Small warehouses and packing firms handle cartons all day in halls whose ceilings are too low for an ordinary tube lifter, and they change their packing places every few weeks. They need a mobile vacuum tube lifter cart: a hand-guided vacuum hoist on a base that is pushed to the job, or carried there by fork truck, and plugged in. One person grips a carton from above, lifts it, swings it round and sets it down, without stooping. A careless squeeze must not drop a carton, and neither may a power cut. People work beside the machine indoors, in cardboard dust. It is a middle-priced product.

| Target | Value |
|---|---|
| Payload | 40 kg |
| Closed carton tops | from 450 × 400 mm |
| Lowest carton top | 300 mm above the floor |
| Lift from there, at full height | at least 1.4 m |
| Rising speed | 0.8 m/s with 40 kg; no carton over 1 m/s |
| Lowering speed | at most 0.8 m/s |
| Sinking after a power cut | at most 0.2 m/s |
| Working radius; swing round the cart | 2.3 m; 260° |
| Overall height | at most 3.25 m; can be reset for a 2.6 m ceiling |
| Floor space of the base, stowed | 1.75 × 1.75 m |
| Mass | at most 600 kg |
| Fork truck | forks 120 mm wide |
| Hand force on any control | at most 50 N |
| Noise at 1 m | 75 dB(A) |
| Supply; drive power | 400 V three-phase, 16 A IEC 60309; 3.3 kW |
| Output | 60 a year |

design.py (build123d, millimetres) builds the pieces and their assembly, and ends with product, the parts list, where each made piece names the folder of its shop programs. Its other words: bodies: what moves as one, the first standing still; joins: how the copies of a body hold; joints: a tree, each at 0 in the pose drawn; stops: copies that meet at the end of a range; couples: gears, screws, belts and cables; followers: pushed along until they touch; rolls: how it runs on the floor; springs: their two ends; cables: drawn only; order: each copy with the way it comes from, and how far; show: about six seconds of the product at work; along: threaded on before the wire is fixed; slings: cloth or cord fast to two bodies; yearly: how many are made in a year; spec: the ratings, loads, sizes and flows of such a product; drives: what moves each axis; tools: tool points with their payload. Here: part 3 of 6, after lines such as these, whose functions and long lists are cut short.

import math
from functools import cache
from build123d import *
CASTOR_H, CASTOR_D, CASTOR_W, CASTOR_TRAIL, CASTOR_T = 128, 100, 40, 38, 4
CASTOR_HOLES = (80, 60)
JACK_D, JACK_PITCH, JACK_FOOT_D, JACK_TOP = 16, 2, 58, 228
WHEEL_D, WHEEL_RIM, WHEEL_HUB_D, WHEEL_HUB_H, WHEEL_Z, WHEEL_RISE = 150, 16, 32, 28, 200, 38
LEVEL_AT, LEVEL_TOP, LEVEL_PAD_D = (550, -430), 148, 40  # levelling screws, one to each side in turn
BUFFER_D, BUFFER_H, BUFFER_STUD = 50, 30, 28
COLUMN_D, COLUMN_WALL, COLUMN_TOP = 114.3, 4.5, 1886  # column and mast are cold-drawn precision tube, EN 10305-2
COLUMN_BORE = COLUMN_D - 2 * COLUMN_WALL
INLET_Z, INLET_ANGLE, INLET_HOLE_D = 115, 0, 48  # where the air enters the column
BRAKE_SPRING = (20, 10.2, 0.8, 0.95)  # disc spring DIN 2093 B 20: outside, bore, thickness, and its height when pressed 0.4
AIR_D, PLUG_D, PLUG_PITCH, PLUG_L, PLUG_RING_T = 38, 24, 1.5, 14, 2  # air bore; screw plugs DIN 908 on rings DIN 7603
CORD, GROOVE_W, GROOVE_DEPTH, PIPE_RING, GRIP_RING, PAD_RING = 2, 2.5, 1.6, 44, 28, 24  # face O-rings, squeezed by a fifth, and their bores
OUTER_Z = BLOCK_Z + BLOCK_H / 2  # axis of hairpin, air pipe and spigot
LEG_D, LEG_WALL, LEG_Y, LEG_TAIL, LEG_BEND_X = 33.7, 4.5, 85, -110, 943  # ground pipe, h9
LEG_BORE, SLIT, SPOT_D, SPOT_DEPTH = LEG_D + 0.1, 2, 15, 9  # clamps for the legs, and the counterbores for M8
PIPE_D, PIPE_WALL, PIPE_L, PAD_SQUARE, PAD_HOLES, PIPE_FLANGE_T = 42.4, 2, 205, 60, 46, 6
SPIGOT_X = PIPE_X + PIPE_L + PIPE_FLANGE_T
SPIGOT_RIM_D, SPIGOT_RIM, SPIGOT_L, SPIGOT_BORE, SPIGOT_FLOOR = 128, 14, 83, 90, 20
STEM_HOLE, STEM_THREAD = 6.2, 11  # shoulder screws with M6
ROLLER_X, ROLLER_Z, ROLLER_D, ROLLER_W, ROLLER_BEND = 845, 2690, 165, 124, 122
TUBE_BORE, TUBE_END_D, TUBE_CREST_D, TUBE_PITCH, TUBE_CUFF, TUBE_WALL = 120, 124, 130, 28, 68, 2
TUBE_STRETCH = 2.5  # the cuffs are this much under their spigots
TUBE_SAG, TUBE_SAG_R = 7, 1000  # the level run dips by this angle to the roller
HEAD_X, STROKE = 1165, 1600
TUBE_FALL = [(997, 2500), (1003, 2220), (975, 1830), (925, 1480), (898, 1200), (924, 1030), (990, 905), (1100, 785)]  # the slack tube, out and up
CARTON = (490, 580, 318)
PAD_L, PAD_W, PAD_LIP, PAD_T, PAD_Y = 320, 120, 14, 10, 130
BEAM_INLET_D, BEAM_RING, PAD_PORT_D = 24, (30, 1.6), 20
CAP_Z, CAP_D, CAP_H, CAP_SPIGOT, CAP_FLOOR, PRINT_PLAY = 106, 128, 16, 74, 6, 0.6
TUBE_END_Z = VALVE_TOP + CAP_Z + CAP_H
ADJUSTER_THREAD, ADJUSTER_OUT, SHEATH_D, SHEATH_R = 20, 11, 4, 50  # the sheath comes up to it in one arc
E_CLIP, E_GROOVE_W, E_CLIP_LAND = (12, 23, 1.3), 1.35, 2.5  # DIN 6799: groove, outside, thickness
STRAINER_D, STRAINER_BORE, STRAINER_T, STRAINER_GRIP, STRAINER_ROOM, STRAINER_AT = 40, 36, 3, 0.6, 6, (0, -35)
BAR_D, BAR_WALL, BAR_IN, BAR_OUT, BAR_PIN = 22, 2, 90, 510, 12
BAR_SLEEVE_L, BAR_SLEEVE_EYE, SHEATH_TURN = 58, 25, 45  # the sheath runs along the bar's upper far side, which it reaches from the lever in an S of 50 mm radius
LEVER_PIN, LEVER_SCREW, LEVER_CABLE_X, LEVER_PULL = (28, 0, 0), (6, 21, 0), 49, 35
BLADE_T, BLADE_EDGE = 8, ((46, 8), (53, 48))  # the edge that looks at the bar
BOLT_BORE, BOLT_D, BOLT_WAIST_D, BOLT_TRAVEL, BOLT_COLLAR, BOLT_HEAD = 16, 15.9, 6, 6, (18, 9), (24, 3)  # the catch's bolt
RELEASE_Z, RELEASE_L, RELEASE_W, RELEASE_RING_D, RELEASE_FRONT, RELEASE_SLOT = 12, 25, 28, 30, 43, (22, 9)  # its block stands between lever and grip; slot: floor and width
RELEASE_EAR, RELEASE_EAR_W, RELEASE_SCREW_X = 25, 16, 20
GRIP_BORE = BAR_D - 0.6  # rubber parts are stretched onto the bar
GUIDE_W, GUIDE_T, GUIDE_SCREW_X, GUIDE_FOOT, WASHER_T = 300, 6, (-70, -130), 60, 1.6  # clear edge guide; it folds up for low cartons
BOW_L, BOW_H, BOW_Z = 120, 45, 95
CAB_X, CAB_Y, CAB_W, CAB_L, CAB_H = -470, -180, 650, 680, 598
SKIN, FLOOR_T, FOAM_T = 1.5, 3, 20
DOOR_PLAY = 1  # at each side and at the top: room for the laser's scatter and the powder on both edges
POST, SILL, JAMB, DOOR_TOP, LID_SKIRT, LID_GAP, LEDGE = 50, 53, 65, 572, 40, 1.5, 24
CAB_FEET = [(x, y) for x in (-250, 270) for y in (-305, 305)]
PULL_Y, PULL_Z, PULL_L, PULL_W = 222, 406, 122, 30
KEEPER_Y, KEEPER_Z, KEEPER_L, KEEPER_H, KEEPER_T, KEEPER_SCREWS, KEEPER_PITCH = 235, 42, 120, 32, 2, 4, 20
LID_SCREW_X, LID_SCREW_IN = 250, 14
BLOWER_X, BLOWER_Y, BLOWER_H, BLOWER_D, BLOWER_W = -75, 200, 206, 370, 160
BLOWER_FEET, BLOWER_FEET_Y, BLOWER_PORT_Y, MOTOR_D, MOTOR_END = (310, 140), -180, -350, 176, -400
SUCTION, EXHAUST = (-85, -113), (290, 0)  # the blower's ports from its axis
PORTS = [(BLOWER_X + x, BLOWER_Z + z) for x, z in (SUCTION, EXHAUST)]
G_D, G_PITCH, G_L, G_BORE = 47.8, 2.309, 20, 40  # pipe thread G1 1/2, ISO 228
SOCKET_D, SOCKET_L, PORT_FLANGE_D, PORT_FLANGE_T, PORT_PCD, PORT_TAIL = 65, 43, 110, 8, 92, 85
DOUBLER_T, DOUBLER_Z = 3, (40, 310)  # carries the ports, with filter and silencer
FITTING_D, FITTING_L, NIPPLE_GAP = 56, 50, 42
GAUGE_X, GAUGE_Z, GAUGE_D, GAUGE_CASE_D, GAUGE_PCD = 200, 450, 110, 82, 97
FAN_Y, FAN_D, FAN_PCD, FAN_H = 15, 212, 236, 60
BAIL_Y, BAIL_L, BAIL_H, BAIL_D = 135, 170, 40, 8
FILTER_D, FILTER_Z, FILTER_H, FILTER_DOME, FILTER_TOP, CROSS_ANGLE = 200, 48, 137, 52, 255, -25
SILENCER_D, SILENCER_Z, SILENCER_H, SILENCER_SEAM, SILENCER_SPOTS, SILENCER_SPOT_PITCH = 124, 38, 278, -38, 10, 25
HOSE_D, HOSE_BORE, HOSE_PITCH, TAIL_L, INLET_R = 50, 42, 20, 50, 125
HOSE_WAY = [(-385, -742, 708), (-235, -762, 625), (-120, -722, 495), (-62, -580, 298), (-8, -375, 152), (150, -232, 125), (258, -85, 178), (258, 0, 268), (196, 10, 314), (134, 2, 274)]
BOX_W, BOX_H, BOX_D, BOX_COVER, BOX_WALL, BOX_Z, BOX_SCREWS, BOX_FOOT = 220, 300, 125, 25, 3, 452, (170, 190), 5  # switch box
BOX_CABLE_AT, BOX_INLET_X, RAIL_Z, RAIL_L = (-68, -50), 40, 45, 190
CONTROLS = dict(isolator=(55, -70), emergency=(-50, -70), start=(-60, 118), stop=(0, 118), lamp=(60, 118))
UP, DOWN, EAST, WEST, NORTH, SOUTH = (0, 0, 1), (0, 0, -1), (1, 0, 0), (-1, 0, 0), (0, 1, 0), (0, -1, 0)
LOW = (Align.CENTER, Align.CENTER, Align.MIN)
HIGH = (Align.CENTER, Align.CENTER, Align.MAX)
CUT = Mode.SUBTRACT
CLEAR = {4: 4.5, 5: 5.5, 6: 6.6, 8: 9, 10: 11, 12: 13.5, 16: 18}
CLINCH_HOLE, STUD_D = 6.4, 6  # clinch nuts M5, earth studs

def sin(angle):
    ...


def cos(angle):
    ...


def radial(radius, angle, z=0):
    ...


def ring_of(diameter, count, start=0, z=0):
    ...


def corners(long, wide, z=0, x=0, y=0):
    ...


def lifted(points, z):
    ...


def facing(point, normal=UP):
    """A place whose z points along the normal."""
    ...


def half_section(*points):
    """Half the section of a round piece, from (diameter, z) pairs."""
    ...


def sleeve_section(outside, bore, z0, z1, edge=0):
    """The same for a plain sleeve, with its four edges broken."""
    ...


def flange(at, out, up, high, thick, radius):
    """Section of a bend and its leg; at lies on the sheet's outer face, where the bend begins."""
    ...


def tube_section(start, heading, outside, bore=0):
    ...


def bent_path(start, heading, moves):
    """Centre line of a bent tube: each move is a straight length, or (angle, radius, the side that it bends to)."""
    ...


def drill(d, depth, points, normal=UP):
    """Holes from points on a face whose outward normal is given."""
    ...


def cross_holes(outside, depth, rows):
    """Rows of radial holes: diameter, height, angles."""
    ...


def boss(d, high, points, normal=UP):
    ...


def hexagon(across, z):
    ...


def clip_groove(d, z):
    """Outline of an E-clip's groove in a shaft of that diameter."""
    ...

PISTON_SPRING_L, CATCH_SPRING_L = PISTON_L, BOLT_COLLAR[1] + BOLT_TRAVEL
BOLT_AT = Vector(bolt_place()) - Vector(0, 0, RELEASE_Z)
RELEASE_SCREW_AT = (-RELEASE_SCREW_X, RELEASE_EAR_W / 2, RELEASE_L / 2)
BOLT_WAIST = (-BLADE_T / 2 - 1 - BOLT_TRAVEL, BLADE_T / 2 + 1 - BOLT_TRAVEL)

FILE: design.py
BOLT_BUTTON = -RELEASE_W / 2 - CATCH_SPRING_L


def catch_plan():
    with BuildSketch() as plan:
        Circle(RELEASE_RING_D / 2)
        Rectangle(RELEASE_FRONT, RELEASE_W, align=(Align.MIN, Align.CENTER))
        Rectangle(RELEASE_EAR, RELEASE_EAR_W, align=(Align.MAX, Align.CENTER))
        fillet([v for v in plan.vertices() if abs(v.Y) > 1 and math.hypot(v.X, v.Y) < RELEASE_RING_D / 2 + 0.1], 6.5)
        fillet(plan.vertices().group_by(Axis.X)[-1], 2)
    return plan.sketch


def make_catch_block():
    """It is clamped to the bar, and the lever's blade swings into its slot. A hard squeeze ends here, and never reaches cable or valve."""
    floor, wide = RELEASE_SLOT
    with BuildPart() as block:
        extrude(catch_plan(), RELEASE_L)
        drill(BAR_D + 0.1, RELEASE_L, [(0, 0, RELEASE_L)])
        Box(RELEASE_EAR, SLIT, RELEASE_L, align=(Align.MAX, Align.CENTER, Align.MIN), mode=CUT)
        with Locations((floor, 0, 0)):
            Box(RELEASE_FRONT, wide, RELEASE_L, align=(Align.MIN, Align.CENTER, Align.MIN), mode=CUT)
        drill(BOLT_BORE, RELEASE_W, [BOLT_AT + Vector(0, RELEASE_W / 2, 0)], NORTH)
        drill(4, RELEASE_EAR_W, [RELEASE_SCREW_AT], NORTH)
        drill(CLEAR[4], RELEASE_EAR_W / 2, [RELEASE_SCREW_AT], NORTH)
    return block.part


def make_catch_bolt():
    """It lies across the blade's way. The thumb pushes its waist under the blade, which can then go on to release."""
    (collar, long), (head, high), (near, far), end = BOLT_COLLAR, BOLT_HEAD, BOLT_WAIST, RELEASE_W / 2 + E_CLIP[2] + E_CLIP_LAND
    with BuildPart() as bolt:
        revolve(half_section((0, BOLT_BUTTON - high), (head - 2, BOLT_BUTTON - high), (head, BOLT_BUTTON - high + 1), (head, BOLT_BUTTON), (collar, BOLT_BUTTON), (collar, BOLT_BUTTON + long),
                             (BOLT_D, BOLT_BUTTON + long), (BOLT_D, near), (BOLT_WAIST_D, near), (BOLT_WAIST_D, far), (BOLT_D, far), *clip_groove(BOLT_D, RELEASE_W / 2),
                             (BOLT_D, end - 0.5), (BOLT_D - 1, end), (0, end)), Axis.Z)
    return bolt.part


# ================================================================ cabinet (x across, y along, z from its underside)
INNER_W = CAB_W - 2 * SKIN
RAIL_END = CAB_L / 2 - JAMB - 1
BLOWER_FEET_AT = corners(*BLOWER_FEET, 0, BLOWER_X, BLOWER_Y + BLOWER_FEET_Y)
KEEPER_SCREWS_AT = [(side * KEEPER_Y + (k - (KEEPER_SCREWS - 1) / 2) * KEEPER_PITCH, KEEPER_Z) for side in (-1, 1) for k in range(KEEPER_SCREWS)]
EARTH_AT, DOOR_EARTH_AT = (200, 240), (150, 150)  # earth studs in floor and lid, and in a door
FLOOR_EARTHS_AT, UNDER_EARTH_AT = [EARTH_AT, (250, 40), (-270, -260)], (130, 290)  # for the supply and the doors, and for the tray


def make_cabinet_floor():
    flat = INNER_W - 4 * FLOOR_T
    with BuildPart() as floor:
        with BuildSketch():
            Rectangle(flat, CAB_L - 2 * SKIN)
            with Locations((BLOWER_X, 22)):
                with GridLocations(22, 384, 12, 2):  # cooling air
                    SlotOverall(120, 8, rotation=90, mode=CUT)
        extrude(amount=FLOOR_T)
        for side in (-1, 1):
            extrude(flange((side * flat / 2, 0, 0), (side, 0, 0), UP, JAMB, FLOOR_T, FLOOR_T), RAIL_END, both=True)
            drill(CLINCH_HOLE, FLOOR_T, [(side * INNER_W / 2, y, z) for y, z in KEEPER_SCREWS_AT], (side, 0, 0))
        drill(CLEAR[10], FLOOR_T, [(x, y, FLOOR_T) for x, y, *_ in CAB_FEET + BLOWER_FEET_AT])
        drill(STUD_D, FLOOR_T, lifted([*FLOOR_EARTHS_AT, UNDER_EARTH_AT], FLOOR_T))
    return floor.part


def end_wall(holes):
    """Its outer face lies on y = 0 and looks toward -y; holes: (diameter, points on that face)."""
    flat = INNER_W - 4 * SKIN
    with BuildPart() as wall:
        Box(flat, SKIN, CAB_H - 2 * SKIN, align=(Align.CENTER, Align.MIN, Align.MIN))
        for side in (-1, 1):
            extrude(flange((side * flat / 2, 0, CAB_H / 2 - SKIN), (side, 0, 0), NORTH, JAMB, SKIN, SKIN), CAB_H / 2 - SKIN, both=True)
        extrude(flange((0, 0, CAB_H - 2 * SKIN), UP, NORTH, LEDGE, SKIN, SKIN), flat / 2, both=True)
        drill(CLINCH_HOLE, SKIN, [(side * LID_SCREW_X, LID_SCREW_IN, CAB_H) for side in (-1, 1)])
        for d, points in holes:
            drill(d, SKIN, [(x, 0, z) for x, z in points], SOUTH)
    return wall.part


def around(centre, diameter, count, start):
    return [(centre[0] + x, centre[1] + z) for x, z, _ in ring_of(diameter, count, start)]


PORT_SCREWS_AT = [p for port in PORTS for p in around(port, PORT_PCD, 4, 45)]
GAUGE_SCREWS_AT = around((GAUGE_X, GAUGE_Z), GAUGE_PCD, 3, 90)
BOX_SCREWS_AT = [(x, BOX_Z + z) for x, z, _ in corners(*BOX_SCREWS)]
BOX_HOLE_AT = (BOX_CABLE_AT[0], BOX_Z + BOX_CABLE_AT[1])


def make_pipe_wall():
    return end_wall([(SOCKET_D + 1, PORTS), (CLEAR[6], PORT_SCREWS_AT), (GAUGE_CASE_D + 1, [(GAUGE_X, GAUGE_Z)]), (CLINCH_HOLE, GAUGE_SCREWS_AT)])


def make_port_doubler():
    with BuildPart() as plate:
        with BuildSketch():
            with Locations((0, sum(DOUBLER_Z) / 2)):
                RectangleRounded(INNER_W - 10, DOUBLER_Z[1] - DOUBLER_Z[0], 5)
        extrude(amount=-DOUBLER_T)
        drill(SOCKET_D + 1, DOUBLER_T, lifted(PORTS, 0))
        drill(CLEAR[6], DOUBLER_T, lifted(PORT_SCREWS_AT, 0))
    return plate.part


def make_switch_wall():
    return end_wall([(CLINCH_HOLE, BOX_SCREWS_AT), (44, [BOX_HOLE_AT])])


def make_side_frame():
    """Drawn flat: x along the cabinet, y up."""
    with BuildPart() as frame:
        with BuildSketch():
            Rectangle(CAB_L - 4 * SKIN, CAB_H - 2 * SKIN, align=(Align.CENTER, Align.MIN))
            with Locations((0, SILL)):
                Rectangle(CAB_L - 2 * POST, DOOR_TOP - SILL, align=(Align.CENTER, Align.MIN), mode=CUT)
            with Locations(*KEEPER_SCREWS_AT):
                Circle(CLEAR[5] / 2, mode=CUT)
        extrude(amount=SKIN)
    return frame.part


def make_door():
    """It stands on the sill behind the keepers; the lid's skirt holds its top."""
    with BuildPart() as door:
        with BuildSketch():
            with Locations((0, SILL)):
                RectangleRounded(CAB_L - 2 * POST - 2 * DOOR_PLAY, DOOR_TOP - SILL - DOOR_PLAY, 2, align=(Align.CENTER, Align.MIN))
            with Locations((-PULL_Y, PULL_Z), (PULL_Y, PULL_Z)):
                SlotOverall(PULL_L - 6, PULL_W - 6, rotation=90, mode=CUT)
        extrude(amount=SKIN)
        drill(STUD_D, SKIN, lifted([DOOR_EARTH_AT], SKIN))
    return door.part


def make_door_keeper():
    with BuildPart() as keeper:
        with BuildSketch():
            with Locations((0, 4)):
                RectangleRounded(KEEPER_L, KEEPER_H, 3)
            with GridLocations(KEEPER_PITCH, 0, KEEPER_SCREWS, 1):
                Circle(CLEAR[5] / 2, mode=CUT)
        extrude(amount=KEEPER_T)
    return keeper.part


LID_SCREWS_AT = corners(2 * LID_SCREW_X, CAB_L - 2 * LID_SCREW_IN)
FAN_SCREWS_AT = [(BLOWER_X + x, FAN_Y + y, 0) for x, y, _ in ring_of(FAN_PCD, 4, 45)]
BAIL_SCREWS_AT = corners(BAIL_L, 2 * BAIL_Y, 0, BLOWER_X, FAN_Y)


def make_lid():
    wide, long = CAB_W + 2 * (LID_GAP - SKIN), CAB_L + 2 * (LID_GAP - SKIN)
    with BuildPart() as lid:
        Box(wide, long, SKIN, align=HIGH)
        for side in (-1, 1):
            extrude(flange((side * wide / 2, 0, 0), (side, 0, 0), DOWN, LID_SKIRT, SKIN, SKIN), long / 2, both=True)
            extrude(flange((0, side * long / 2, 0), (0, side, 0), DOWN, LID_SKIRT, SKIN, SKIN), wide / 2, both=True)
        drill(FAN_D, SKIN, [(BLOWER_X, FAN_Y, 0)])
        drill(CLEAR[5], SKIN, LID_SCREWS_AT + FAN_SCREWS_AT + BAIL_SCREWS_AT)
        drill(STUD_D, SKIN, lifted([EARTH_AT], 0))
    return lid.part


def lining(wide, z0, z1, holes=(), slots=()):  # acoustic foam
    with BuildPart() as foam:
        with BuildSketch():
            with Locations((0, (z0 + z1) / 2)):
                Rectangle(wide, z1 - z0)
            for d, points in holes:
                with Locations(*points):
                    Circle(d / 2, mode=CUT)
            for point in slots:
                with Locations(point):
                    SlotOverall(PULL_L + 4, PULL_W + 4, rotation=90, mode=CUT)
        extrude(amount=-FOAM_T)
    return foam.part


WALL_FOAM = (INNER_W - 10, FLOOR_T + 15, CAB_H - 12)


def make_pipe_wall_lining():
    return lining(WALL_FOAM[0], DOUBLER_Z[1] + 2, WALL_FOAM[2], [(GAUGE_D + 6, [(GAUGE_X, GAUGE_Z)])])


def make_switch_wall_lining():
    return lining(*WALL_FOAM, [(20, BOX_SCREWS_AT), (50, [BOX_HOLE_AT])])


def make_door_lining():
    return lining(2 * RAIL_END - 8, JAMB + 10, DOOR_TOP - 20, [(100, [DOOR_EARTH_AT])], slots=[(-PULL_Y, PULL_Z), (PULL_Y, PULL_Z)])


def make_lid_lining():
    half = CAB_L / 2 - LEDGE - 6
    return lining(INNER_W - 10, -half, half, [(FAN_PCD + 24, [(BLOWER_X, FAN_Y)]), (20, [p[:2] for p in BAIL_SCREWS_AT]), (70, [EARTH_AT])])


def make_wall_port():
    """Bulkhead: a G1 1/2 socket outside the wall (+z), a hose spigot inside."""
    inside = -PORT_FLANGE_T
    with BuildPart() as port:
        revolve(half_section((G_BORE, inside - PORT_TAIL), (46, inside - PORT_TAIL), (48, inside - PORT_TAIL + 3), (48, inside), (PORT_FLANGE_D, inside), (PORT_FLANGE_D, 0), (SOCKET_D, 0),
                             (SOCKET_D, SOCKET_L - 1), (SOCKET_D - 2, SOCKET_L), (G_D, SOCKET_L), (G_D, SOCKET_L - G_L - 3), (G_D + 1, SOCKET_L - G_L - 3), (G_D + 1, SOCKET_L - G_L - 8),
                             (G_BORE, SOCKET_L - G_L - 8)), Axis.Z)
        drill(6, PORT_FLANGE_T, ring_of(PORT_PCD, 4, 45))
    return port.part


# ================================================================ standard parts
@cache
def cap_screw(d, long):
    head, key = {4: (7, 3), 5: (8.5, 4), 6: (10, 5), 8: (13, 6), 10: (16, 8), 12: (18, 10), 16: (24, 14)}[d]
    with BuildPart() as screw:
        revolve(half_section((0, -long), (d - 1.2, -long), (d, 0.6 - long), (d, 0), (head, 0), (head, 0.9 * d), (head - 0.17 * d, d), (0, d)), Axis.Z)
        extrude(hexagon(key, d), -0.55 * d, mode=CUT)
    return screw.part


@cache
def button_screw(d, long):
    head, high, key = {5: (9.5, 2.75, 3), 6: (10.5, 3.3, 4), 8: (14, 4.4, 5), 10: (17.5, 5.5, 6)}[d]
    with BuildPart() as screw:
        revolve(half_section((0, -long), (d - 1.2, -long), (d, 0.6 - long), (d, 0), (head, 0), (head, 0.15 * high), (0.88 * head, 0.5 * high), (0.55 * head, high), (0, high)), Axis.Z)
        extrude(hexagon(key, high), -0.6 * high, mode=CUT)
    return screw.part


@cache
def sunk_screw(d, long):
    head, key = {5: (11.2, 3), 8: (17.92, 5)}[d]
    with BuildPart() as screw:
        revolve(half_section((0, -long), (d - 1.2, -long), (d, 0.6 - long), (d, (d - head) / 2), (head, 0), (0, 0)), Axis.Z)
        extrude(hexagon(key, 0), -0.45 * d, mode=CUT)
    return screw.part


@cache
def set_screw(d, long):
    with BuildPart() as screw:
        revolve(half_section((0, -long), (d - 1.2, -long), (d, 0.6 - long), (d, 0), (0, 0)), Axis.Z)
        extrude(hexagon(d / 2, 0), -0.55 * d, mode=CUT)
    return screw.part


@cache
def make_e_clip():
    """It opens toward +x."""
    groove, outside, thick = E_CLIP
    with BuildPart() as clip:
        Cylinder(outside / 2, thick, align=LOW)
        Hole(groove / 2)
        Box(outside, 0.85 * groove, thick, align=(Align.MIN, Align.CENTER, Align.MIN), mode=CUT)
    return clip.part


@cache
def dowel(d, long):
    with BuildPart() as pin:
        Cylinder(d / 2, long, align=LOW)
        chamfer(pin.edges().filter_by(GeomType.CIRCLE), 0.1 * d)
    return pin.part


@cache
def make_brake_spring():
    outside, bore, thick, high = BRAKE_SPRING
    with BuildPart() as spring:
        revolve(half_section((outside, 0), (outside, thick), (bore, high), (bore, high - thick)), Axis.Z)
    return spring.part


def shoulder_screw(long):
    """Shoulder 8 with M6, as ISO 7379; it seats on z = 0."""
    with BuildPart() as screw:
        revolve(half_section((0, -STEM_THREAD), (6, -STEM_THREAD), (6, 0), (7.98, 0), (7.98, long), (13, long), (13, long + 5.5), (0, long + 5.5)), Axis.Z)
        extrude(hexagon(4, long + 5.5), -3.3, mode=CUT)
    return screw.part


@cache
def make_column_bolt():
    with BuildPart() as bolt:
        extrude(hexagon(24, 0), 10)
        revolve(half_section((0, 0), (24, 0), (28, 1.5), (28, 8.5), (24, 10), (0, 10)), Axis.Z, mode=Mode.INTERSECT)
        Cylinder(8, 30, align=HIGH)
    return bolt.part


@cache
def nut(d, across, high, collar=0):
    with BuildPart() as piece:
        extrude(hexagon(across, 0), high)
        if collar:
            Cylinder(0.46 * across, high + collar, align=LOW)
        Hole(d / 2)
    return piece.part


@cache
def sleeve(outside, bore, long, z=0, edge=0):
    with BuildPart() as piece:
        revolve(sleeve_section(outside, bore, z, z + long, edge), Axis.Z)
    return piece.part


def o_ring(bore):
    with BuildPart() as ring:
        Torus((bore + CORD) / 2, CORD / 2)
    return ring.part


@cache
def make_clinch_nut():
    with BuildPart() as piece:
        revolve(half_section((5, -0.9), (CLINCH_HOLE, -0.9), (CLINCH_HOLE, 0), (8.7, 0), (8.7, 2), (5, 2)), Axis.Z)
    return piece.part


def make_circlip():
    with BuildPart() as clip:
        with BuildSketch():
            with Locations((0, 0.6)):
                Circle(14.4)
            with Locations((0, -14)):
                RectangleRounded(12, 5, 2)
            Circle(23.9 / 2, mode=CUT)
            with Locations((0, -14)):
                Rectangle(4.2, 10, mode=CUT)
        extrude(amount=1.2)
    return clip.part


@cache
def make_screw_plug():
    with BuildPart() as plug:
        revolve(half_section((0, -PLUG_L), (PLUG_D - 2, -PLUG_L), (PLUG_D, 1 - PLUG_L), (PLUG_D, 0), (29, 0), (29, 4), (0, 4)), Axis.Z)
        extrude(hexagon(12, 4), -7.5, mode=CUT)
    return plug.part


@cache
def make_buffer():
    with BuildPart() as buffer:
        Cylinder(BUFFER_D / 2, BUFFER_H, align=LOW)
        boss(10, BUFFER_STUD, [(0, 0, BUFFER_H)])
        boss(10, BUFFER_STUD, [(0, 0, 0)], DOWN)
    return buffer.part


@cache
def stop_cap(d, high):
    """It is stretched over a screw's head, and has a wall of 3."""
    with BuildPart() as cap:
        Cylinder(d / 2, high, align=LOW)
        fillet(cap.edges().sort_by(Axis.Z)[-1], 3)
        drill(d - 6.4, high - 3, [(0, 0, 0)], DOWN)
    return cap.part


@cache
def make_earth_stud():
    with BuildPart() as stud:
        Cylinder(STUD_D / 2, 15, align=LOW)
        chamfer(stud.edges().sort_by(Axis.Z)[-1], 0.6)
    return stud.part


@cache
def band_clamp(bore):
    with BuildPart() as clamp:
        revolve(sleeve_section(bore + 1.6, bore, -6, 6), Axis.Z)
        with Locations((bore / 2 + 4.5, 0, 0)):
            Box(8.4, 18, 12)
        with Locations(facing((bore / 2 + 5, 9, 0), NORTH)):
            Cylinder(3.5, 7, align=LOW)
    return clamp.part


def taper_cup(pivot):
    seat, cup = pivot["seat"], pivot["cup"]
    with BuildPart() as ring:
        revolve(half_section((0.87 * seat, 0), (seat - 2, 0), (seat, 1), (seat, cup), (0.87 * seat + 0.5 * cup, cup)), Axis.Z)
    return ring.part

def taper_cone(pivot):
    """Inner ring with its rollers and cage."""
    bore, wide, corner, race = pivot["shaft"], pivot["wide"], pivot["corner"], 0.87 * pivot["seat"] - 0.06
    with BuildPart() as ring:
        revolve(half_section((bore, 0), (bore + 6, 0), (bore + 6, 2), (race + 1, 2), (race + 0.5 * (wide - 5), wide - 5), (bore + 13, wide - 3), (bore + 13, wide),
                             (bore + 2 * corner, wide), (bore, wide - corner)), Axis.Z)
    return ring.part


def lip_seal(pivot):
    (out, wide), d = pivot["seal"], pivot["shaft"] - 0.02
    with BuildPart() as seal:
        revolve(half_section((d + 3, 0), (out - 1, 0), (out, 1), (out, wide - 1), (out - 1, wide), (out - 5, wide), (out - 5, 2.4), (d + 5, 2.4), (d + 5.5, wide - 1), (d + 3, wide - 0.5),
                             (d, 0.72 * wide), (d, 0.66 * wide), (d + 3, 2.4)), Axis.Z)
    return seal.part


def slotted_nut(pivot):
    (out, high), (bore, _) = pivot["nut"], pivot["thread"]
    with BuildPart() as piece:
        revolve(half_section((bore, 0), (out - 7, 0), (out, 2), (out, high), (bore, high)), Axis.Z)
        with PolarLocations(out / 2, 4):
            Box(6, 7, 2 * high, mode=CUT)
    return piece.part


@cache
def make_castor_plate():
    with BuildPart() as plate:
        with BuildSketch():
            RectangleRounded(100, 85, 7)
        extrude(amount=-CASTOR_T)
        drill(CLEAR[8], CASTOR_T, corners(*CASTOR_HOLES))
        revolve(half_section((0, -CASTOR_T), (59, -CASTOR_T), (46, -7.5), (12, -7.5), (12, -16.2), (18, -16.2), (12, -19), (0, -19)), Axis.Z)
    return plate.part


AXLE_AT = (-CASTOR_TRAIL, 0, CASTOR_D / 2 - CASTOR_H)


@cache
def make_castor_fork():
    with BuildPart() as fork:
        with BuildSketch(Plane.XZ):
            Polygon((32, -13), (32, -23), (AXLE_AT[0] + 8, AXLE_AT[2] - 12), (AXLE_AT[0] - 12, AXLE_AT[2] - 8), (-32, -13), align=None)
        extrude(amount=25, both=True)
        with Locations((0, 0, -16)):
            Box(200, 44, 200, align=HIGH, mode=CUT)
        revolve(half_section((0, -13), (64, -13), (58, -7.6), (0, -7.6)), Axis.Z)
        drill(12.2, 12, [(0, 0, -5)])
        with Locations(facing(AXLE_AT, NORTH)):
            Cylinder(5, 62)
    return fork.part


@cache
def make_castor_wheel():
    half = [(10.2, 21.8), (22, 21.8), (22, 8), (66, 8), (72, CASTOR_W / 2), (CASTOR_D - 8, CASTOR_W / 2), (CASTOR_D, CASTOR_W / 2 - 5)]
    with BuildPart() as wheel:
        revolve(half_section(*half, *[(d, -z) for d, z in reversed(half)]), Axis.Z)
    return wheel.part


JACK_NECK = 24


@cache
def make_jack():
    with BuildPart() as jack:
        revolve(half_section((0, 0), (JACK_FOOT_D, 0), (JACK_FOOT_D, 4), (26, 14), (JACK_D, 14), (JACK_D, JACK_TOP - 1), (JACK_D - 2, JACK_TOP), (0, JACK_TOP)), Axis.Z)
        extrude(hexagon(22, 14), JACK_NECK - 14)
    return jack.part


@cache
def make_handwheel():
    rim = (WHEEL_D - WHEEL_RIM) / 2
    with BuildPart() as wheel:
        with BuildSketch(Plane.XZ):
            with Locations((rim, WHEEL_RISE)):
                RectangleRounded(WHEEL_RIM, WHEEL_RIM, 5.5)
        revolve(axis=Axis.Z)
        Cylinder(WHEEL_HUB_D / 2, WHEEL_HUB_H, align=LOW)
        for angle in (60, 180, 300):
            with BuildSketch(Plane.XZ.rotated((0, 0, angle))):
                Polygon((10, 16), (rim, WHEEL_RISE - 3), (rim, WHEEL_RISE + 3), (10, 25), align=None)
            extrude(amount=7, both=True)
        drill(JACK_D, WHEEL_HUB_H, [(0, 0, WHEEL_HUB_H)])
        drill(6, WHEEL_HUB_D / 2, [(WHEEL_HUB_D / 2, 0, 10)], EAST)
    return wheel.part


LEVEL_PAD_H = 12
LEVEL_L = LEVEL_TOP - 16 - 2


def make_levelling_pad():
    with BuildPart() as pad:
        revolve(half_section((0, 0), (LEVEL_PAD_D, 0), (LEVEL_PAD_D, 3), (24, LEVEL_PAD_H), (16, LEVEL_PAD_H), (16, 2), (0, 2)), Axis.Z)
    return pad.part


def make_leg_plug():
    ribs = LEG_D - 2 * LEG_WALL + 0.08
    with BuildPart() as plug:
        revolve(half_section((0, 4), (LEG_D - 4, 4), (LEG_D, 2), (LEG_D, 0), (ribs, 0), (ribs, -14), (20, -14), (20, 0), (0, 0)), Axis.Z)
    return plug.part


# ================================================================ lift tube, pads and handle fittings
def bellows(path, cuffs, root, crest, wall, pitch, stretch=0):
    """A hose over a wire helix; cuffs: the plain lengths at its start and its end."""
    ribbed = path.length - sum(cuffs)
    ribs, across, rows = round(ribbed / pitch), Vector(NORTH), []
    for s, d in sorted({0: root, path.length: root, **{min(cuffs[0] + ribbed * (k / (2 * ribs)), path.length): crest if k % 2 else root for k in range(2 * ribs + 1)}}.items()):
        heading = path % (s / path.length)
        across = (across - heading * across.dot(heading)).normalized()
        in_cuff = any(cuff and reach < cuff + 0.1 for cuff, reach in zip(cuffs, (s, path.length - s)))
        rows.append((Plane(origin=path @ (s / path.length), x_dir=across, z_dir=heading), d, root - 2 * wall - stretch * in_cuff))
    with BuildPart() as tube:
        loft([Face(Wire.make_circle(d / 2, plane)) for plane, d, _ in rows], ruled=True)
        loft([Face(Wire.make_circle(bore / 2, plane)) for plane, d, bore in rows if d == root], ruled=True, mode=CUT)
    return tube.part


TUBE_X = SPIGOT_X + SPIGOT_RIM
TUBE_RIBS = (TUBE_END_D, TUBE_CREST_D, TUBE_WALL, TUBE_PITCH, TUBE_STRETCH)
DROP_AT = (ROLLER_X + ROLLER_BEND, 0, ROLLER_Z)


def make_lift_tube_run():
    slope = (OUTER_Z - ROLLER_Z - ROLLER_BEND * cos(TUBE_SAG)) / sin(TUBE_SAG)
    knee, ease = ROLLER_X + ROLLER_BEND * sin(TUBE_SAG) - slope * cos(TUBE_SAG), TUBE_SAG_R * math.tan(math.radians(TUBE_SAG / 2))
    return bellows(bent_path((TUBE_X, 0, OUTER_Z), EAST, [knee - ease - TUBE_X, (TUBE_SAG, TUBE_SAG_R, DOWN), slope - ease, (90 - TUBE_SAG, ROLLER_BEND, DOWN)]), (TUBE_CUFF + 4, 0), *TUBE_RIBS)


def make_lift_tube_fall():
    neck = (HEAD_X, 0, TUBE_END_Z + CAP_SPIGOT)
    slack = Edge.make_spline([Vector(p) for p in (DROP_AT, *[(x, 0, z) for x, z in TUBE_FALL], neck)], [Vector(DOWN), Vector(DOWN)])
    return bellows(Wire([slack, Edge.make_line(neck, (HEAD_X, 0, TUBE_END_Z))]), (0, CAP_SPIGOT), *TUBE_RIBS)


def make_pad_plate():
    with BuildPart() as plate:
        with BuildSketch():
            RectangleRounded(PAD_L - 16, PAD_W - 16, 22)
        extrude(amount=-PAD_T)
        drill(PAD_PORT_D, PAD_T, [(0, 0, 0)])
        drill(STRAINER_BORE, STRAINER_ROOM, [(0, 0, -PAD_T)], DOWN)
        drill(STRAINER_D, STRAINER_T, [(0, 0, -PAD_T)], DOWN)
        drill(6, PAD_T - 0.5, corners(PAD_HOLES, PAD_HOLES) + [(x, 0, 0) for x in GUIDE_SCREW_X])
    return plate.part


@cache
def make_strainer():
    """The flow holds it on its seat; it is hooked out from below for cleaning."""
    with BuildPart() as strainer:
        revolve(half_section((0, 0), (STRAINER_D + STRAINER_GRIP, 0), (STRAINER_D + STRAINER_GRIP, STRAINER_T - 1), (STRAINER_D - 1, STRAINER_T), (STRAINER_BORE, STRAINER_T), (STRAINER_BORE, 1), (0, 1)), Axis.Z)
        drill(4, 1, [(0, 0, 0), *[p for k in (1, 2, 3) for p in ring_of(10 * k, 6 * k)]], DOWN)
    return strainer.part


def make_pad_lip():
    with BuildPart() as lip:
        for inset, mode in ((0, Mode.ADD), (14, CUT)):
            for z, less in ((0, 16), (-PAD_LIP, 0)):
                with BuildSketch(Plane.XY.offset(z)):
                    RectangleRounded(PAD_L - less - 2 * inset, PAD_W - less - 2 * inset, 30 - less / 2 - inset)
            loft(mode=mode)
    return lip.part


def make_carton():
    with BuildPart() as carton:
        Box(*CARTON, align=LOW)
        with Locations((0, 0, 5)):
            Box(*[size - 10 for size in CARTON], align=LOW, mode=CUT)
    return carton.part


def make_bow_handle():
    start = (-BOW_L / 2, 0, 0)
    with BuildPart() as bow:
        sweep(tube_section(start, UP, 18), bent_path(start, UP, [BOW_H - 30, (90, 30, EAST), BOW_L - 60, (90, 30, DOWN), BOW_H - 30]))
        drill(5, 14, [start, (BOW_L / 2, 0, 0)], DOWN)
    return bow.part


def make_lever_bracket():
    with BuildPart() as bracket:
        Cylinder(15, 18)
        with Locations((22, 0, 0)):
            Box(28, 16, 18)
        with BuildSketch(Plane.XZ):
            Polygon((13, -8), (22, -8), (26, -15), (54, -15), (54, -26), (28, -26), align=None)
        extrude(amount=6, both=True)
        with Locations((0, 19, 0)):
            Box(12, 14, 18)
            Box(1.5, 20, 18, mode=CUT)
        drill(4, 12, [LEVER_SCREW], EAST)
        drill(CLEAR[4], 6, [LEVER_SCREW], EAST)
        with Locations(LEVER_PIN):
            Box(20, 8.4, 20, mode=CUT)
        drill(4.2, 12, [(LEVER_CABLE_X, 0, -15)])
        with Locations(facing(LEVER_PIN, NORTH)):
            Cylinder(2.5, 18)
        Hole(BAR_D / 2)
    return bracket.part


def make_lever_blade():
    with BuildPart() as blade:
        with BuildSketch(Plane.XZ) as side:
            Polygon((22, -5), (53, -10), (58, 4), (60, 45), (75, 66), (71, 70), *reversed(BLADE_EDGE), (22, 6), align=None)
            fillet([v for v in side.vertices() if 30 < v.X < 70], 6)
            with Locations(LEVER_PIN[:2]):
                Circle(2.55, mode=CUT)
        extrude(amount=BLADE_T / 2, both=True)
    return blade.part


SHEATH_AT = (-BAR_D / 2 - SHEATH_D, 0, 0)


def make_cable_sleeve():
    with BuildPart() as band:
        Cylinder(BAR_D / 2 + 1.5, BAR_SLEEVE_L, align=LOW)
        boss(2 * SHEATH_D, BAR_SLEEVE_EYE, [SHEATH_AT])
        drill(SHEATH_D + 0.4, BAR_SLEEVE_L, [SHEATH_AT], DOWN)
        Hole(GRIP_BORE / 2)
    return band.part


def make_cable_clip():
    with BuildPart() as clip:
        Cylinder(BAR_D / 2 + 0.8, 14)
        with Locations(SHEATH_AT):
            Box(8, 10, 14)
            Hole(SHEATH_D / 2 + 0.2)
        boss(6, 3, [(SHEATH_AT[0] - 4, 0, 0)], WEST)  # head of its screw
        Hole(BAR_D / 2)
    return clip.part


def make_grip_end():
    with BuildPart() as end:
        revolve(half_section((GRIP_BORE, -8), (31, -8), (31, 2), (27, 4), (0, 4), (0, 0), (GRIP_BORE, 0)), Axis.Z)
    return end.part


def make_cable_adjuster():
    """It only takes up the cable's slack, and is locked with the rocker at rest."""
    with BuildPart() as adjuster:
        revolve(half_section((4.2, -ADJUSTER_THREAD), (10, -ADJUSTER_THREAD), (10, 0), (14, 0), (14, 5), (12, 6), (4.2, 6)), Axis.Z)
    return adjuster.part


# ================================================================ blower and pipework
def make_blower():
    """Two side channels, motor and both port silencers; the shaft lies along y."""
    half, foot = BLOWER_W / 2, 6 - BLOWER_H
    with BuildPart() as blower:
        with Locations(facing((0, 0, 0), NORTH)):
            Cylinder(BLOWER_D / 2, BLOWER_W)
        fillet(blower.edges().filter_by(GeomType.CIRCLE), 30)
        boss(MOTOR_D - 20, -MOTOR_END - half - 70, [(0, -half, 0)], SOUTH)
        boss(MOTOR_D, 70, [(0, MOTOR_END, 0)], NORTH)
        with Locations(facing((0, -half - 20, 0), SOUTH)):
            with PolarLocations(MOTOR_D / 2 - 7, 20):
                Box(14, 3, -MOTOR_END - half - 90, align=LOW)
        with Locations((0, -165, MOTOR_D / 2 - 14)):
            Box(100, 100, 70, align=LOW)
        boss(24, 20, [(50, -165, MOTOR_D / 2 + 30)], EAST)
        with Locations((0, BLOWER_FEET_Y, foot)):
            Box(BLOWER_FEET[0] + 36, BLOWER_FEET[1] + 36, 6, align=HIGH)
            Box(60, BLOWER_FEET[1], -foot - 70, align=LOW)
        boss(80, EXHAUST[0] - 140, [(140, 25, 0)], EAST)
        for (x, z), start in ((SUCTION, -half + 20), (EXHAUST, 75)):
            boss(90, start - BLOWER_PORT_Y, [(x, start, z)], SOUTH)
            boss(48, 45, [(x, BLOWER_PORT_Y, z)], SOUTH)
        boss(8, 25, [(SUCTION[0] - 40, BLOWER_PORT_Y + 30, SUCTION[1])], WEST)
        drill(BLOWER_D - 36, BLOWER_W - 24, [(0, half - 12, 0)], NORTH)
        drill(MOTOR_D - 60, 190, [(0, -half - 30, 0)], NORTH)
        drill(MOTOR_D - 6, 55, [(0, MOTOR_END + 60, 0)], NORTH)
        drill(30.1, half - MOTOR_END - 20, [(0, half - 5, 0)], NORTH)
        drill(10, 6, [(x, MOTOR_END, z) for x, z, _ in ring_of(60, 6) + ring_of(120, 12)], SOUTH)
        drill(G_BORE, -BLOWER_PORT_Y + 45 - half + 14, [(SUCTION[0], BLOWER_PORT_Y - 45, SUCTION[1])], SOUTH)
        drill(G_BORE, -BLOWER_PORT_Y + 95, [(EXHAUST[0], BLOWER_PORT_Y - 45, 0)], SOUTH)
        drill(G_BORE + 4, EXHAUST[0] - 140, [(EXHAUST[0], 25, 0)], EAST)
        drill(12, 6, corners(*BLOWER_FEET, foot, 0, BLOWER_FEET_Y))
    return blower.part


def make_blower_rotor():
    """Along z: two impellers, the motor's rotor and its fan."""
    with BuildPart() as rotor:
        revolve(half_section((0, BLOWER_W / 2 - 5.1), (30, BLOWER_W / 2 - 5.1), (30, -125), (114, -125), (114, -285), (30, -285), (30, MOTOR_END + 32), (150, MOTOR_END + 32),
                             (150, MOTOR_END + 18), (0, MOTOR_END + 18)), Axis.Z)
        with Locations((0, 0, -25), (0, 0, 30)):
            Cylinder(115, 10)
            with PolarLocations(136, 18):
                Box(50, 3, 26)
    return rotor.part


def make_cable_gland():
    with BuildPart() as gland:
        revolve(half_section((0, -9), (32, -9), (32, 0), (36, 0), (36, 1), (31, 1), (31, 22), (34.5, 22), (33, 30), (24, 35), (0, 35)), Axis.Z)
        extrude(hexagon(36, 1), 7.4)
        extrude(hexagon(36, 9.4), 13)
        Hole(21 / 2)
    return gland.part


@cache
def make_earth_lug():
    with BuildPart() as lug:
        Cylinder(6, 1, align=LOW)
        with Locations((0, 8, 0)):
            Box(5, 12, 1, align=LOW)
        boss(5.6, 10, [(0, 10, 3)], NORTH)
        Hole(3.2)
    return lug.part


def make_pipe_nipple():
    with BuildPart() as nipple:
        Cylinder(G_D / 2, NIPPLE_GAP + 2 * G_L)
        extrude(hexagon(52, -7), 14)
        Hole(G_BORE / 2)
    return nipple.part


def make_pipe_elbow():
    """One mouth lies on z = 0; the other looks along +y."""
    mouths = [((0, 0, 0), DOWN), ((0, FITTING_L, FITTING_L), NORTH)]
    with BuildPart() as elbow:
        sweep(tube_section((0, 0, 0), UP, FITTING_D, G_BORE + 2), bent_path((0, 0, 0), UP, [G_L + 1, (90, FITTING_L - G_L - 1, NORTH), G_L + 1]))
        for point, normal in mouths:
            with Locations(facing(point, normal)):
                Cylinder(FITTING_D / 2 + 3, 8, align=HIGH)
            drill(G_D, G_L + 0.5, [point], normal)
    return elbow.part


BLEED_D, BLEED_Z = 21, 36  # G1/2


def make_pipe_cross():
    ways = (DOWN, EAST, SOUTH)
    with BuildPart() as cross:
        Sphere(FITTING_D / 2 + 2)
        boss(30, BLEED_Z, [(0, 0, 0)])
        for way in ways:
            boss(FITTING_D, FITTING_L, [(0, 0, 0)], way)
            boss(FITTING_D + 6, 8, [Vector(way) * (FITTING_L - 8)], way)
        Sphere(G_BORE / 2 + 3, mode=CUT)
        drill(BLEED_D, BLEED_Z, [(0, 0, BLEED_Z)])
        for way in ways:
            drill(G_BORE, FITTING_L, [Vector(way) * FITTING_L], way)
            drill(G_D, G_L + 0.5, [Vector(way) * FITTING_L], way)
    return cross.part


def make_relief_valve():
    with BuildPart() as valve:
        revolve(half_section((G_BORE, -G_L), (G_D, -G_L), (G_D, 14), (56, 14), (56, 68), (50, 72), (0, 72), (0, 0), (G_BORE, 0)), Axis.Z)
        extrude(hexagon(54, 0), 11)
        drill(5, 4, ring_of(36, 10, 0, 72) + ring_of(16, 4, 0, 72))
    return valve.part


def make_bleed_valve():
    """It is opened until the job's carton rises no faster than wanted with no hand on the controls. It lies beyond the check valve, so a power cut shuts it off."""
    with BuildPart() as valve:
        Cylinder(BLEED_D / 2, 12, align=HIGH)
        extrude(hexagon(27, 0), 10)
    return valve.part


def make_bleed_knob():
    with BuildPart() as knob:
        revolve(half_section((0, 0), (24, 0), (30, 12), (50, 14), (50, 24), (44, 27), (0, 27)), Axis.Z)
        drill(14, 27, ring_of(56, 7, 0, 27))
    return knob.part


def make_hose_tail():
    with BuildPart() as tail:
        revolve(half_section((0, -G_L), (G_D, -G_L), (G_D, 0), (HOSE_BORE, 0), (HOSE_BORE, TAIL_L + 9), (HOSE_BORE - 1.5, TAIL_L + 12), (0, TAIL_L + 12)), Axis.Z)
        extrude(hexagon(52, 0), 12)
        Hole(AIR_D / 2)
    return tail.part


TAIL_Z = 38


def hose_elbow(run, way, leg):
    """The tail stands on the z axis; the other leg, of that diameter, runs along x."""
    with BuildPart() as elbow:
        Sphere(FITTING_D / 2 + 1.5)
        boss(leg, run - 3, [Vector(way) * 3], way)
        revolve(half_section((0, 3), (FITTING_D - 6, 3), (FITTING_D - 6, TAIL_Z), (HOSE_BORE, TAIL_Z), (HOSE_BORE, TAIL_Z + TAIL_L - 3), (HOSE_BORE - 1.5, TAIL_Z + TAIL_L), (0, TAIL_Z + TAIL_L)), Axis.Z)
        Sphere(AIR_D / 2 + 3, mode=CUT)
        drill(AIR_D, TAIL_Z + TAIL_L - 8, [(0, 0, TAIL_Z + TAIL_L)])
        drill(AIR_D, run - 8, [Vector(way) * run], way)
    return elbow.part


RISER_FACE = math.sqrt(COLUMN_BORE ** 2 - FITTING_D ** 2) / 2
INLET_THREAD, INLET_HEX, UNION_AF, UNION_THREAD, UNION_COLLAR, UNION_SEAL_T = 26, 12, 55, 16, (44.5, 4), 2  # only nipple and nut turn, neither elbow
UNION_X = COLUMN_D / 2 + INLET_HEX + UNION_THREAD
INLET_RUN, UNION_ROOM = INLET_R - UNION_X - UNION_SEAL_T, UNION_SEAL_T + UNION_COLLAR[1]


def make_riser_elbow():
    with BuildPart() as elbow:
        add(hose_elbow(RISER_FACE, EAST, FITTING_D))
        drill(G_D, G_L - 2, [(RISER_FACE, 0, 0)], EAST)
    return elbow.part


def make_inlet_nipple():
    """Its hexagon lies on the column, and draws the riser's elbow against the wall."""
    with BuildPart() as nipple:
        boss(G_D, INLET_THREAD + INLET_HEX + UNION_THREAD, [(0, 0, -INLET_THREAD)])
        extrude(hexagon(UNION_AF, 0), INLET_HEX)
        Hole(AIR_D / 2)
    return nipple.part


def make_inlet_elbow():
    with BuildPart() as elbow:
        add(hose_elbow(INLET_RUN, WEST, HOSE_BORE))
        extrude(tube_section((-INLET_RUN, 0, 0), EAST, UNION_COLLAR[0], AIR_D), UNION_COLLAR[1])
    return elbow.part


def make_union_nut():
    with BuildPart() as union:
        extrude(hexagon(UNION_AF, 2 - UNION_THREAD), UNION_THREAD + UNION_ROOM + 1)
        Hole(HOSE_BORE / 2 + 0.2)
        drill(G_D, UNION_THREAD + UNION_ROOM - 2, [(0, 0, 2 - UNION_THREAD)], DOWN)
    return union.part


def make_supply_hose():
    start, heading = Vector(where(CROSS, (FITTING_L + 12, 0, 0))), Vector(way(CROSS, EAST))
    end = Vector(radial(INLET_R, INLET_ANGLE, INLET_Z + TAIL_Z))
    first, last = start + heading * (TAIL_L + 4), end + Vector(UP) * (TAIL_L + 4)
    path = Wire([Edge.make_line(start, first), Edge.make_spline([first, *map(Vector, HOSE_WAY), last], [heading, Vector(DOWN)], scale=False), Edge.make_line(last, end)])
    return bellows(path, (TAIL_L + 4, TAIL_L + 4), HOSE_D, HOSE_D + 3, (HOSE_D - HOSE_BORE) / 2, HOSE_PITCH)


def make_filter_bowl():
    top = FILTER_Z + FILTER_H
    with BuildPart() as bowl:
        revolve(half_section((G_BORE, -G_L), (G_D, -G_L), (G_D, 0), (50, 0), (50, FILTER_Z), (FILTER_D - 20, FILTER_Z), (FILTER_D - 6, FILTER_Z + 3), (FILTER_D, FILTER_Z + 10), (FILTER_D, top - 3),
                             (FILTER_D + 6, top - 3), (FILTER_D + 6, top), (FILTER_D - 3, top), (FILTER_D - 3, FILTER_Z + 10), (FILTER_D - 21, FILTER_Z + 1.5), (G_BORE, FILTER_Z + 1.5)), Axis.Z)
    return bowl.part


def make_filter_lid():
    rim, top = FILTER_Z + FILTER_H, FILTER_Z + FILTER_H + FILTER_DOME
    with BuildPart() as lid:
        with BuildSketch(Plane.XZ):
            with BuildLine():
                outer = ThreePointArc((FILTER_D / 2 - 2, rim + 14), (0.34 * FILTER_D, top - 15), (25, top))
                inner = ThreePointArc((G_BORE / 2, top - 2), (0.34 * FILTER_D - 1, top - 17), (FILTER_D / 2 - 4, rim + 12))
                Polyline(outer @ 1, (25, FILTER_TOP), (G_D / 2, FILTER_TOP), (G_D / 2, FILTER_TOP + G_L), (G_BORE / 2, FILTER_TOP + G_L), inner @ 0)
                Polyline(inner @ 1, (FILTER_D / 2 - 4, rim + 3), (FILTER_D / 2 + 3.5, rim + 3), (FILTER_D / 2 + 3.5, rim - 8), (FILTER_D / 2 + 5, rim - 8), (FILTER_D / 2 + 5, rim + 6), outer @ 0)
            make_face()
        revolve(axis=Axis.Z)
    return lid.part


def make_filter_cartridge():
    with BuildPart() as cartridge:
        revolve(sleeve_section(130, 60, 0, 5), Axis.Z)
        with PolarLocations(48, 20):
            Box(32, 2, FILTER_H - 10, align=LOW)
        boss(130, 5, [(0, 0, FILTER_H - 10)])
    return cartridge.part


def make_filter_clip():
    with BuildPart() as clip:
        with BuildSketch(Plane.XZ):
            Polygon((0, -58), (5, -60), (11, -20), (10, 8), (2, 13), (1.5, 11), (7, 6), (7, -14), (0, -30), align=None)
        extrude(amount=8, both=True)
    return clip.part


def make_silencer():
    top = SILENCER_Z + SILENCER_H
    with BuildPart() as silencer:
        revolve(half_section((G_BORE, -G_L), (G_D, -G_L), (G_D, 0), (54, 0), (54, SILENCER_Z - 6), (SILENCER_D - 8, SILENCER_Z), (SILENCER_D, SILENCER_Z + 4), (SILENCER_D, top - 4), (SILENCER_D - 8, top),
                             (64, top + 2), (64, top + 46), (58, top + 46), (58, SILENCER_Z + 10), (G_BORE, SILENCER_Z)), Axis.Z)
        for z in (SILENCER_Z + 4, top - 12):  # rolled seams of the two ends
            revolve(sleeve_section(SILENCER_D + 3, SILENCER_D - 4, z, z + 8, 1), Axis.Z)
        with Locations((0, 0, SILENCER_Z + 8)):  # lap seam of the shell, and its spot welds
            with PolarLocations(SILENCER_D / 2, 1, SILENCER_SEAM):
                Box(2, 8, SILENCER_H - 16, align=LOW)
        spots = [SILENCER_Z + SILENCER_H / 2 + (k - (SILENCER_SPOTS - 1) / 2) * SILENCER_SPOT_PITCH for k in range(SILENCER_SPOTS)]
        cross_holes(SILENCER_D + 2, 0.6, [(5, z, [SILENCER_SEAM]) for z in spots])
        with Locations((0, 0, top + 46)):
            with PolarLocations(31, 8):
                Box(10, 7, 76, mode=CUT)
    return silencer.part


def make_gauge():
    with BuildPart() as gauge:
        revolve(half_section((0, -50), (6, -50), (6, -38), (16, -38), (16, -28), (GAUGE_CASE_D, -28), (GAUGE_CASE_D, 0), (GAUGE_D, 0), (GAUGE_D, 3), (86, 3), (84, 14), (76, 14), (76, 2), (0, 2)), Axis.Z)
        drill(CLEAR[5], 3, ring_of(GAUGE_PCD, 3, 90, 3))
    return gauge.part


def make_gauge_dial():
    with BuildPart() as dial:
        Cylinder(38, 1, align=LOW)
        with Locations((0, 0, 1)):
            with PolarLocations(31, 11, -45, 297):
                Box(8, 1.2, 0.6, mode=CUT)
            Cylinder(4, 4, align=LOW)
        with Locations(Rot(0, 0, -45) * Pos(11, 0, 4)):
            Box(36, 2, 1)
    return dial.part


def make_gauge_glass():
    with BuildPart() as glass:
        Cylinder(38, 2, align=LOW)
    return glass.part


def make_fan_frame():
    with BuildPart() as frame:
        revolve(sleeve_section(FAN_D + 8, FAN_D, -FAN_H, 0), Axis.Z)
        boss(20, 12, ring_of(FAN_PCD - 2, 4, 45), DOWN)
        revolve(half_section((0, -FAN_H), (80, -FAN_H), (80, -40), (10, -40), (10, -12), (0, -12)), Axis.Z)
        with Locations((0, 0, -FAN_H)):
            with PolarLocations(FAN_D / 4 + 19, 4):
                Box(FAN_D / 2 - 34, 8, 5, align=LOW)
        drill(5, 12, ring_of(FAN_PCD, 4, 45))
    return frame.part


def make_fan_rotor():
    with BuildPart() as rotor:
        revolve(half_section((10.1, -39.8), (80, -39.8), (80, -10), (72, -6), (0, -6), (0, -11.9), (10.1, -11.9)), Axis.Z)
        with Locations(*[Rot(0, 0, 72 * k) * Pos(64, 0, -24) * Rot(24, 0, 0) for k in range(5)]):
            Box(72, 56, 2)
    return rotor.part


def make_fan_guard():
    with BuildPart() as guard:
        for d in range(54, FAN_D, 16):
            revolve(sleeve_section(d + 2, d - 2, 1, 3), Axis.Z)
        Cylinder(20, 5, align=LOW)
        with PolarLocations(FAN_D / 4 + 10, 8):
            Box(FAN_D / 2 - 12, 5, 3, align=LOW)
        boss(18, 3, ring_of(FAN_PCD - 2, 4, 45))
        drill(CLEAR[5], 3, ring_of(FAN_PCD, 4, 45, 3))
    return guard.part


def make_lid_handle():
    start = (-BAIL_L / 2, 0, 0)
    with BuildPart() as bail:
        sweep(tube_section(start, UP, BAIL_D), bent_path(start, UP, [BAIL_H - 16, (90, 16, EAST), BAIL_L - 32, (90, 16, DOWN), BAIL_H - 16]))
        drill(5, 12, [start, (BAIL_L / 2, 0, 0)], DOWN)
    return bail.part


@cache
def make_door_pull():
    with BuildPart() as pull:
        for z, long, wide, thick, mode in ((0, PULL_L, PULL_W, 2, Mode.ADD), (0, PULL_L - 6.2, PULL_W - 6.2, -18, Mode.ADD), (2, PULL_L - 10, PULL_W - 10, -18, CUT)):
            with BuildSketch(Plane.XY.offset(z)):
                SlotOverall(long, wide, rotation=90)
            extrude(amount=thick, mode=mode)
        with Locations(*[(side * (PULL_W / 2 - 3.1), 0, -SKIN - 1.55) for side in (-1, 1)]):  # barbs
            Box(1.4, 30, 3)
    return pull.part


# ================================================================ switch box (x across, y up, z out from the wall)
BOX_FLOOR, BOX_RIM = BOX_FOOT + BOX_WALL, BOX_FOOT + BOX_D
BOX_FACE = BOX_RIM + BOX_COVER
COVER_SCREWS_AT = corners(BOX_W - 18, BOX_H - 18, BOX_FACE)
RAIL_SCREWS_AT = [(side * (RAIL_L / 2 - 7), RAIL_Z, BOX_FLOOR + 4) for side in (-1, 1)]
SOCKET_AT = (BOX_INLET_X, -BOX_H / 2, 65)


def box_shell(z0, z1, room0, room1):
    with BuildPart() as shell:
        with BuildSketch(Plane.XY.offset(z0)):
            RectangleRounded(BOX_W, BOX_H, 8)
        extrude(amount=z1 - z0)
        with BuildSketch(Plane.XY.offset(room0)):
            RectangleRounded(BOX_W - 2 * BOX_WALL, BOX_H - 2 * BOX_WALL, 5)
            with Locations(*corners(BOX_W - 16, BOX_H - 16)):
                Circle(9, mode=CUT)
        extrude(amount=room1 - room0, mode=CUT)
    return shell.part


def make_switch_box():
    with BuildPart() as box:
        add(box_shell(BOX_FOOT, BOX_RIM, BOX_FLOOR, BOX_RIM))
        boss(16, BOX_FOOT, corners(*BOX_SCREWS))
        boss(12, 4, [(x, y, BOX_FLOOR) for x, y, _ in RAIL_SCREWS_AT])
        boss(12, 4, [(x, y, BOX_FOOT) for x, y, _ in RAIL_SCREWS_AT], DOWN)
        drill(CLEAR[5], BOX_FLOOR, corners(*BOX_SCREWS, BOX_FLOOR))
        drill(5, 10, RAIL_SCREWS_AT)
        drill(5, 14, [(x, y, BOX_RIM) for x, y, _ in COVER_SCREWS_AT])
        drill(32.2, BOX_WALL, [(*BOX_CABLE_AT, BOX_FLOOR)])
        drill(50, BOX_WALL, [SOCKET_AT], SOUTH)
    return box.part


def make_switch_cover():
    with BuildPart() as cover:
        add(box_shell(BOX_RIM, BOX_FACE, BOX_RIM, BOX_FACE - BOX_WALL))
        drill(CLEAR[5], BOX_COVER, COVER_SCREWS_AT)
        drill(22.3, BOX_WALL, [(*at, BOX_FACE) for at in CONTROLS.values()])
    return cover.part


RAIL_H = 7.5


def make_din_rail():
    with BuildPart() as rail:  # EN 60715, 35 x 7.5
        with BuildSketch(Plane.YZ):
            half = [(13.5, 0), (13.5, RAIL_H - 1), (17.5, RAIL_H - 1), (17.5, RAIL_H), (12.5, RAIL_H), (12.5, 1)]
            Polygon(*half, *[(-y, z) for y, z in reversed(half)], align=None)
        extrude(amount=RAIL_L / 2, both=True)
        drill(CLEAR[5], 1, [(x, 0, 1) for x, _, _ in RAIL_SCREWS_AT])
    return rail.part


def rail_device(wide, long, deep, poles):
    """It clips behind the rail's edges, whose faces lie on z = 0."""
    with BuildPart() as device:
        with Locations((0, 0, -4)):
            Box(wide, long, 0.7 * deep + 4, align=LOW)
        Box(wide, long / 2, deep, align=LOW)
        Box(wide, 35.2, 1.1, align=HIGH, mode=CUT)
        Box(wide, 34, 4, align=HIGH, mode=CUT)
        drill(7, 4, [((k - (poles - 1) / 2) * wide / poles, side * 0.38 * long, 0.7 * deep) for k in range(poles) for side in (-1, 1)])
    return device.part


def operator(head_d, head_h):
    """Front of a 22 mm control."""
    with BuildPart() as front:
        revolve(half_section((0, -13), (22, -13), (22, 0), (29.5, 0), (29.5, 9), (22, 9), (22, head_h - 4), (head_d, head_h - 4) if head_d > 22 else (22, head_h - 2), (head_d - 4, head_h), (0, head_h)), Axis.Z)
    return front.part


def make_emergency_stop():
    with BuildPart() as button:
        revolve(half_section((0, -13), (22, -13), (22, 0), (29.5, 0), (29.5, 11), (20, 11), (20, 22), (40, 24), (40, 33), (28, 39), (0, 39)), Axis.Z)
    return button.part


def make_isolator_plate():
    with BuildPart() as plate:
        Cylinder(11, 13, align=HIGH)
        Box(48, 48, 5, align=LOW)
        Hole(4.05)
    return plate.part


def make_isolator_knob():
    with BuildPart() as knob:
        with Locations((0, 0, 5)):
            Cylinder(17, 7, align=LOW)
            Box(9, 36, 21, align=LOW)
            Cylinder(4, 5 + BOX_WALL + 11, align=HIGH)
    return knob.part


def contact_block(wide, long, deep):
    with BuildPart() as block:
        Box(wide, long, deep, align=HIGH)
        drill(22, 11, [(0, 0, 0)])
    return block.part
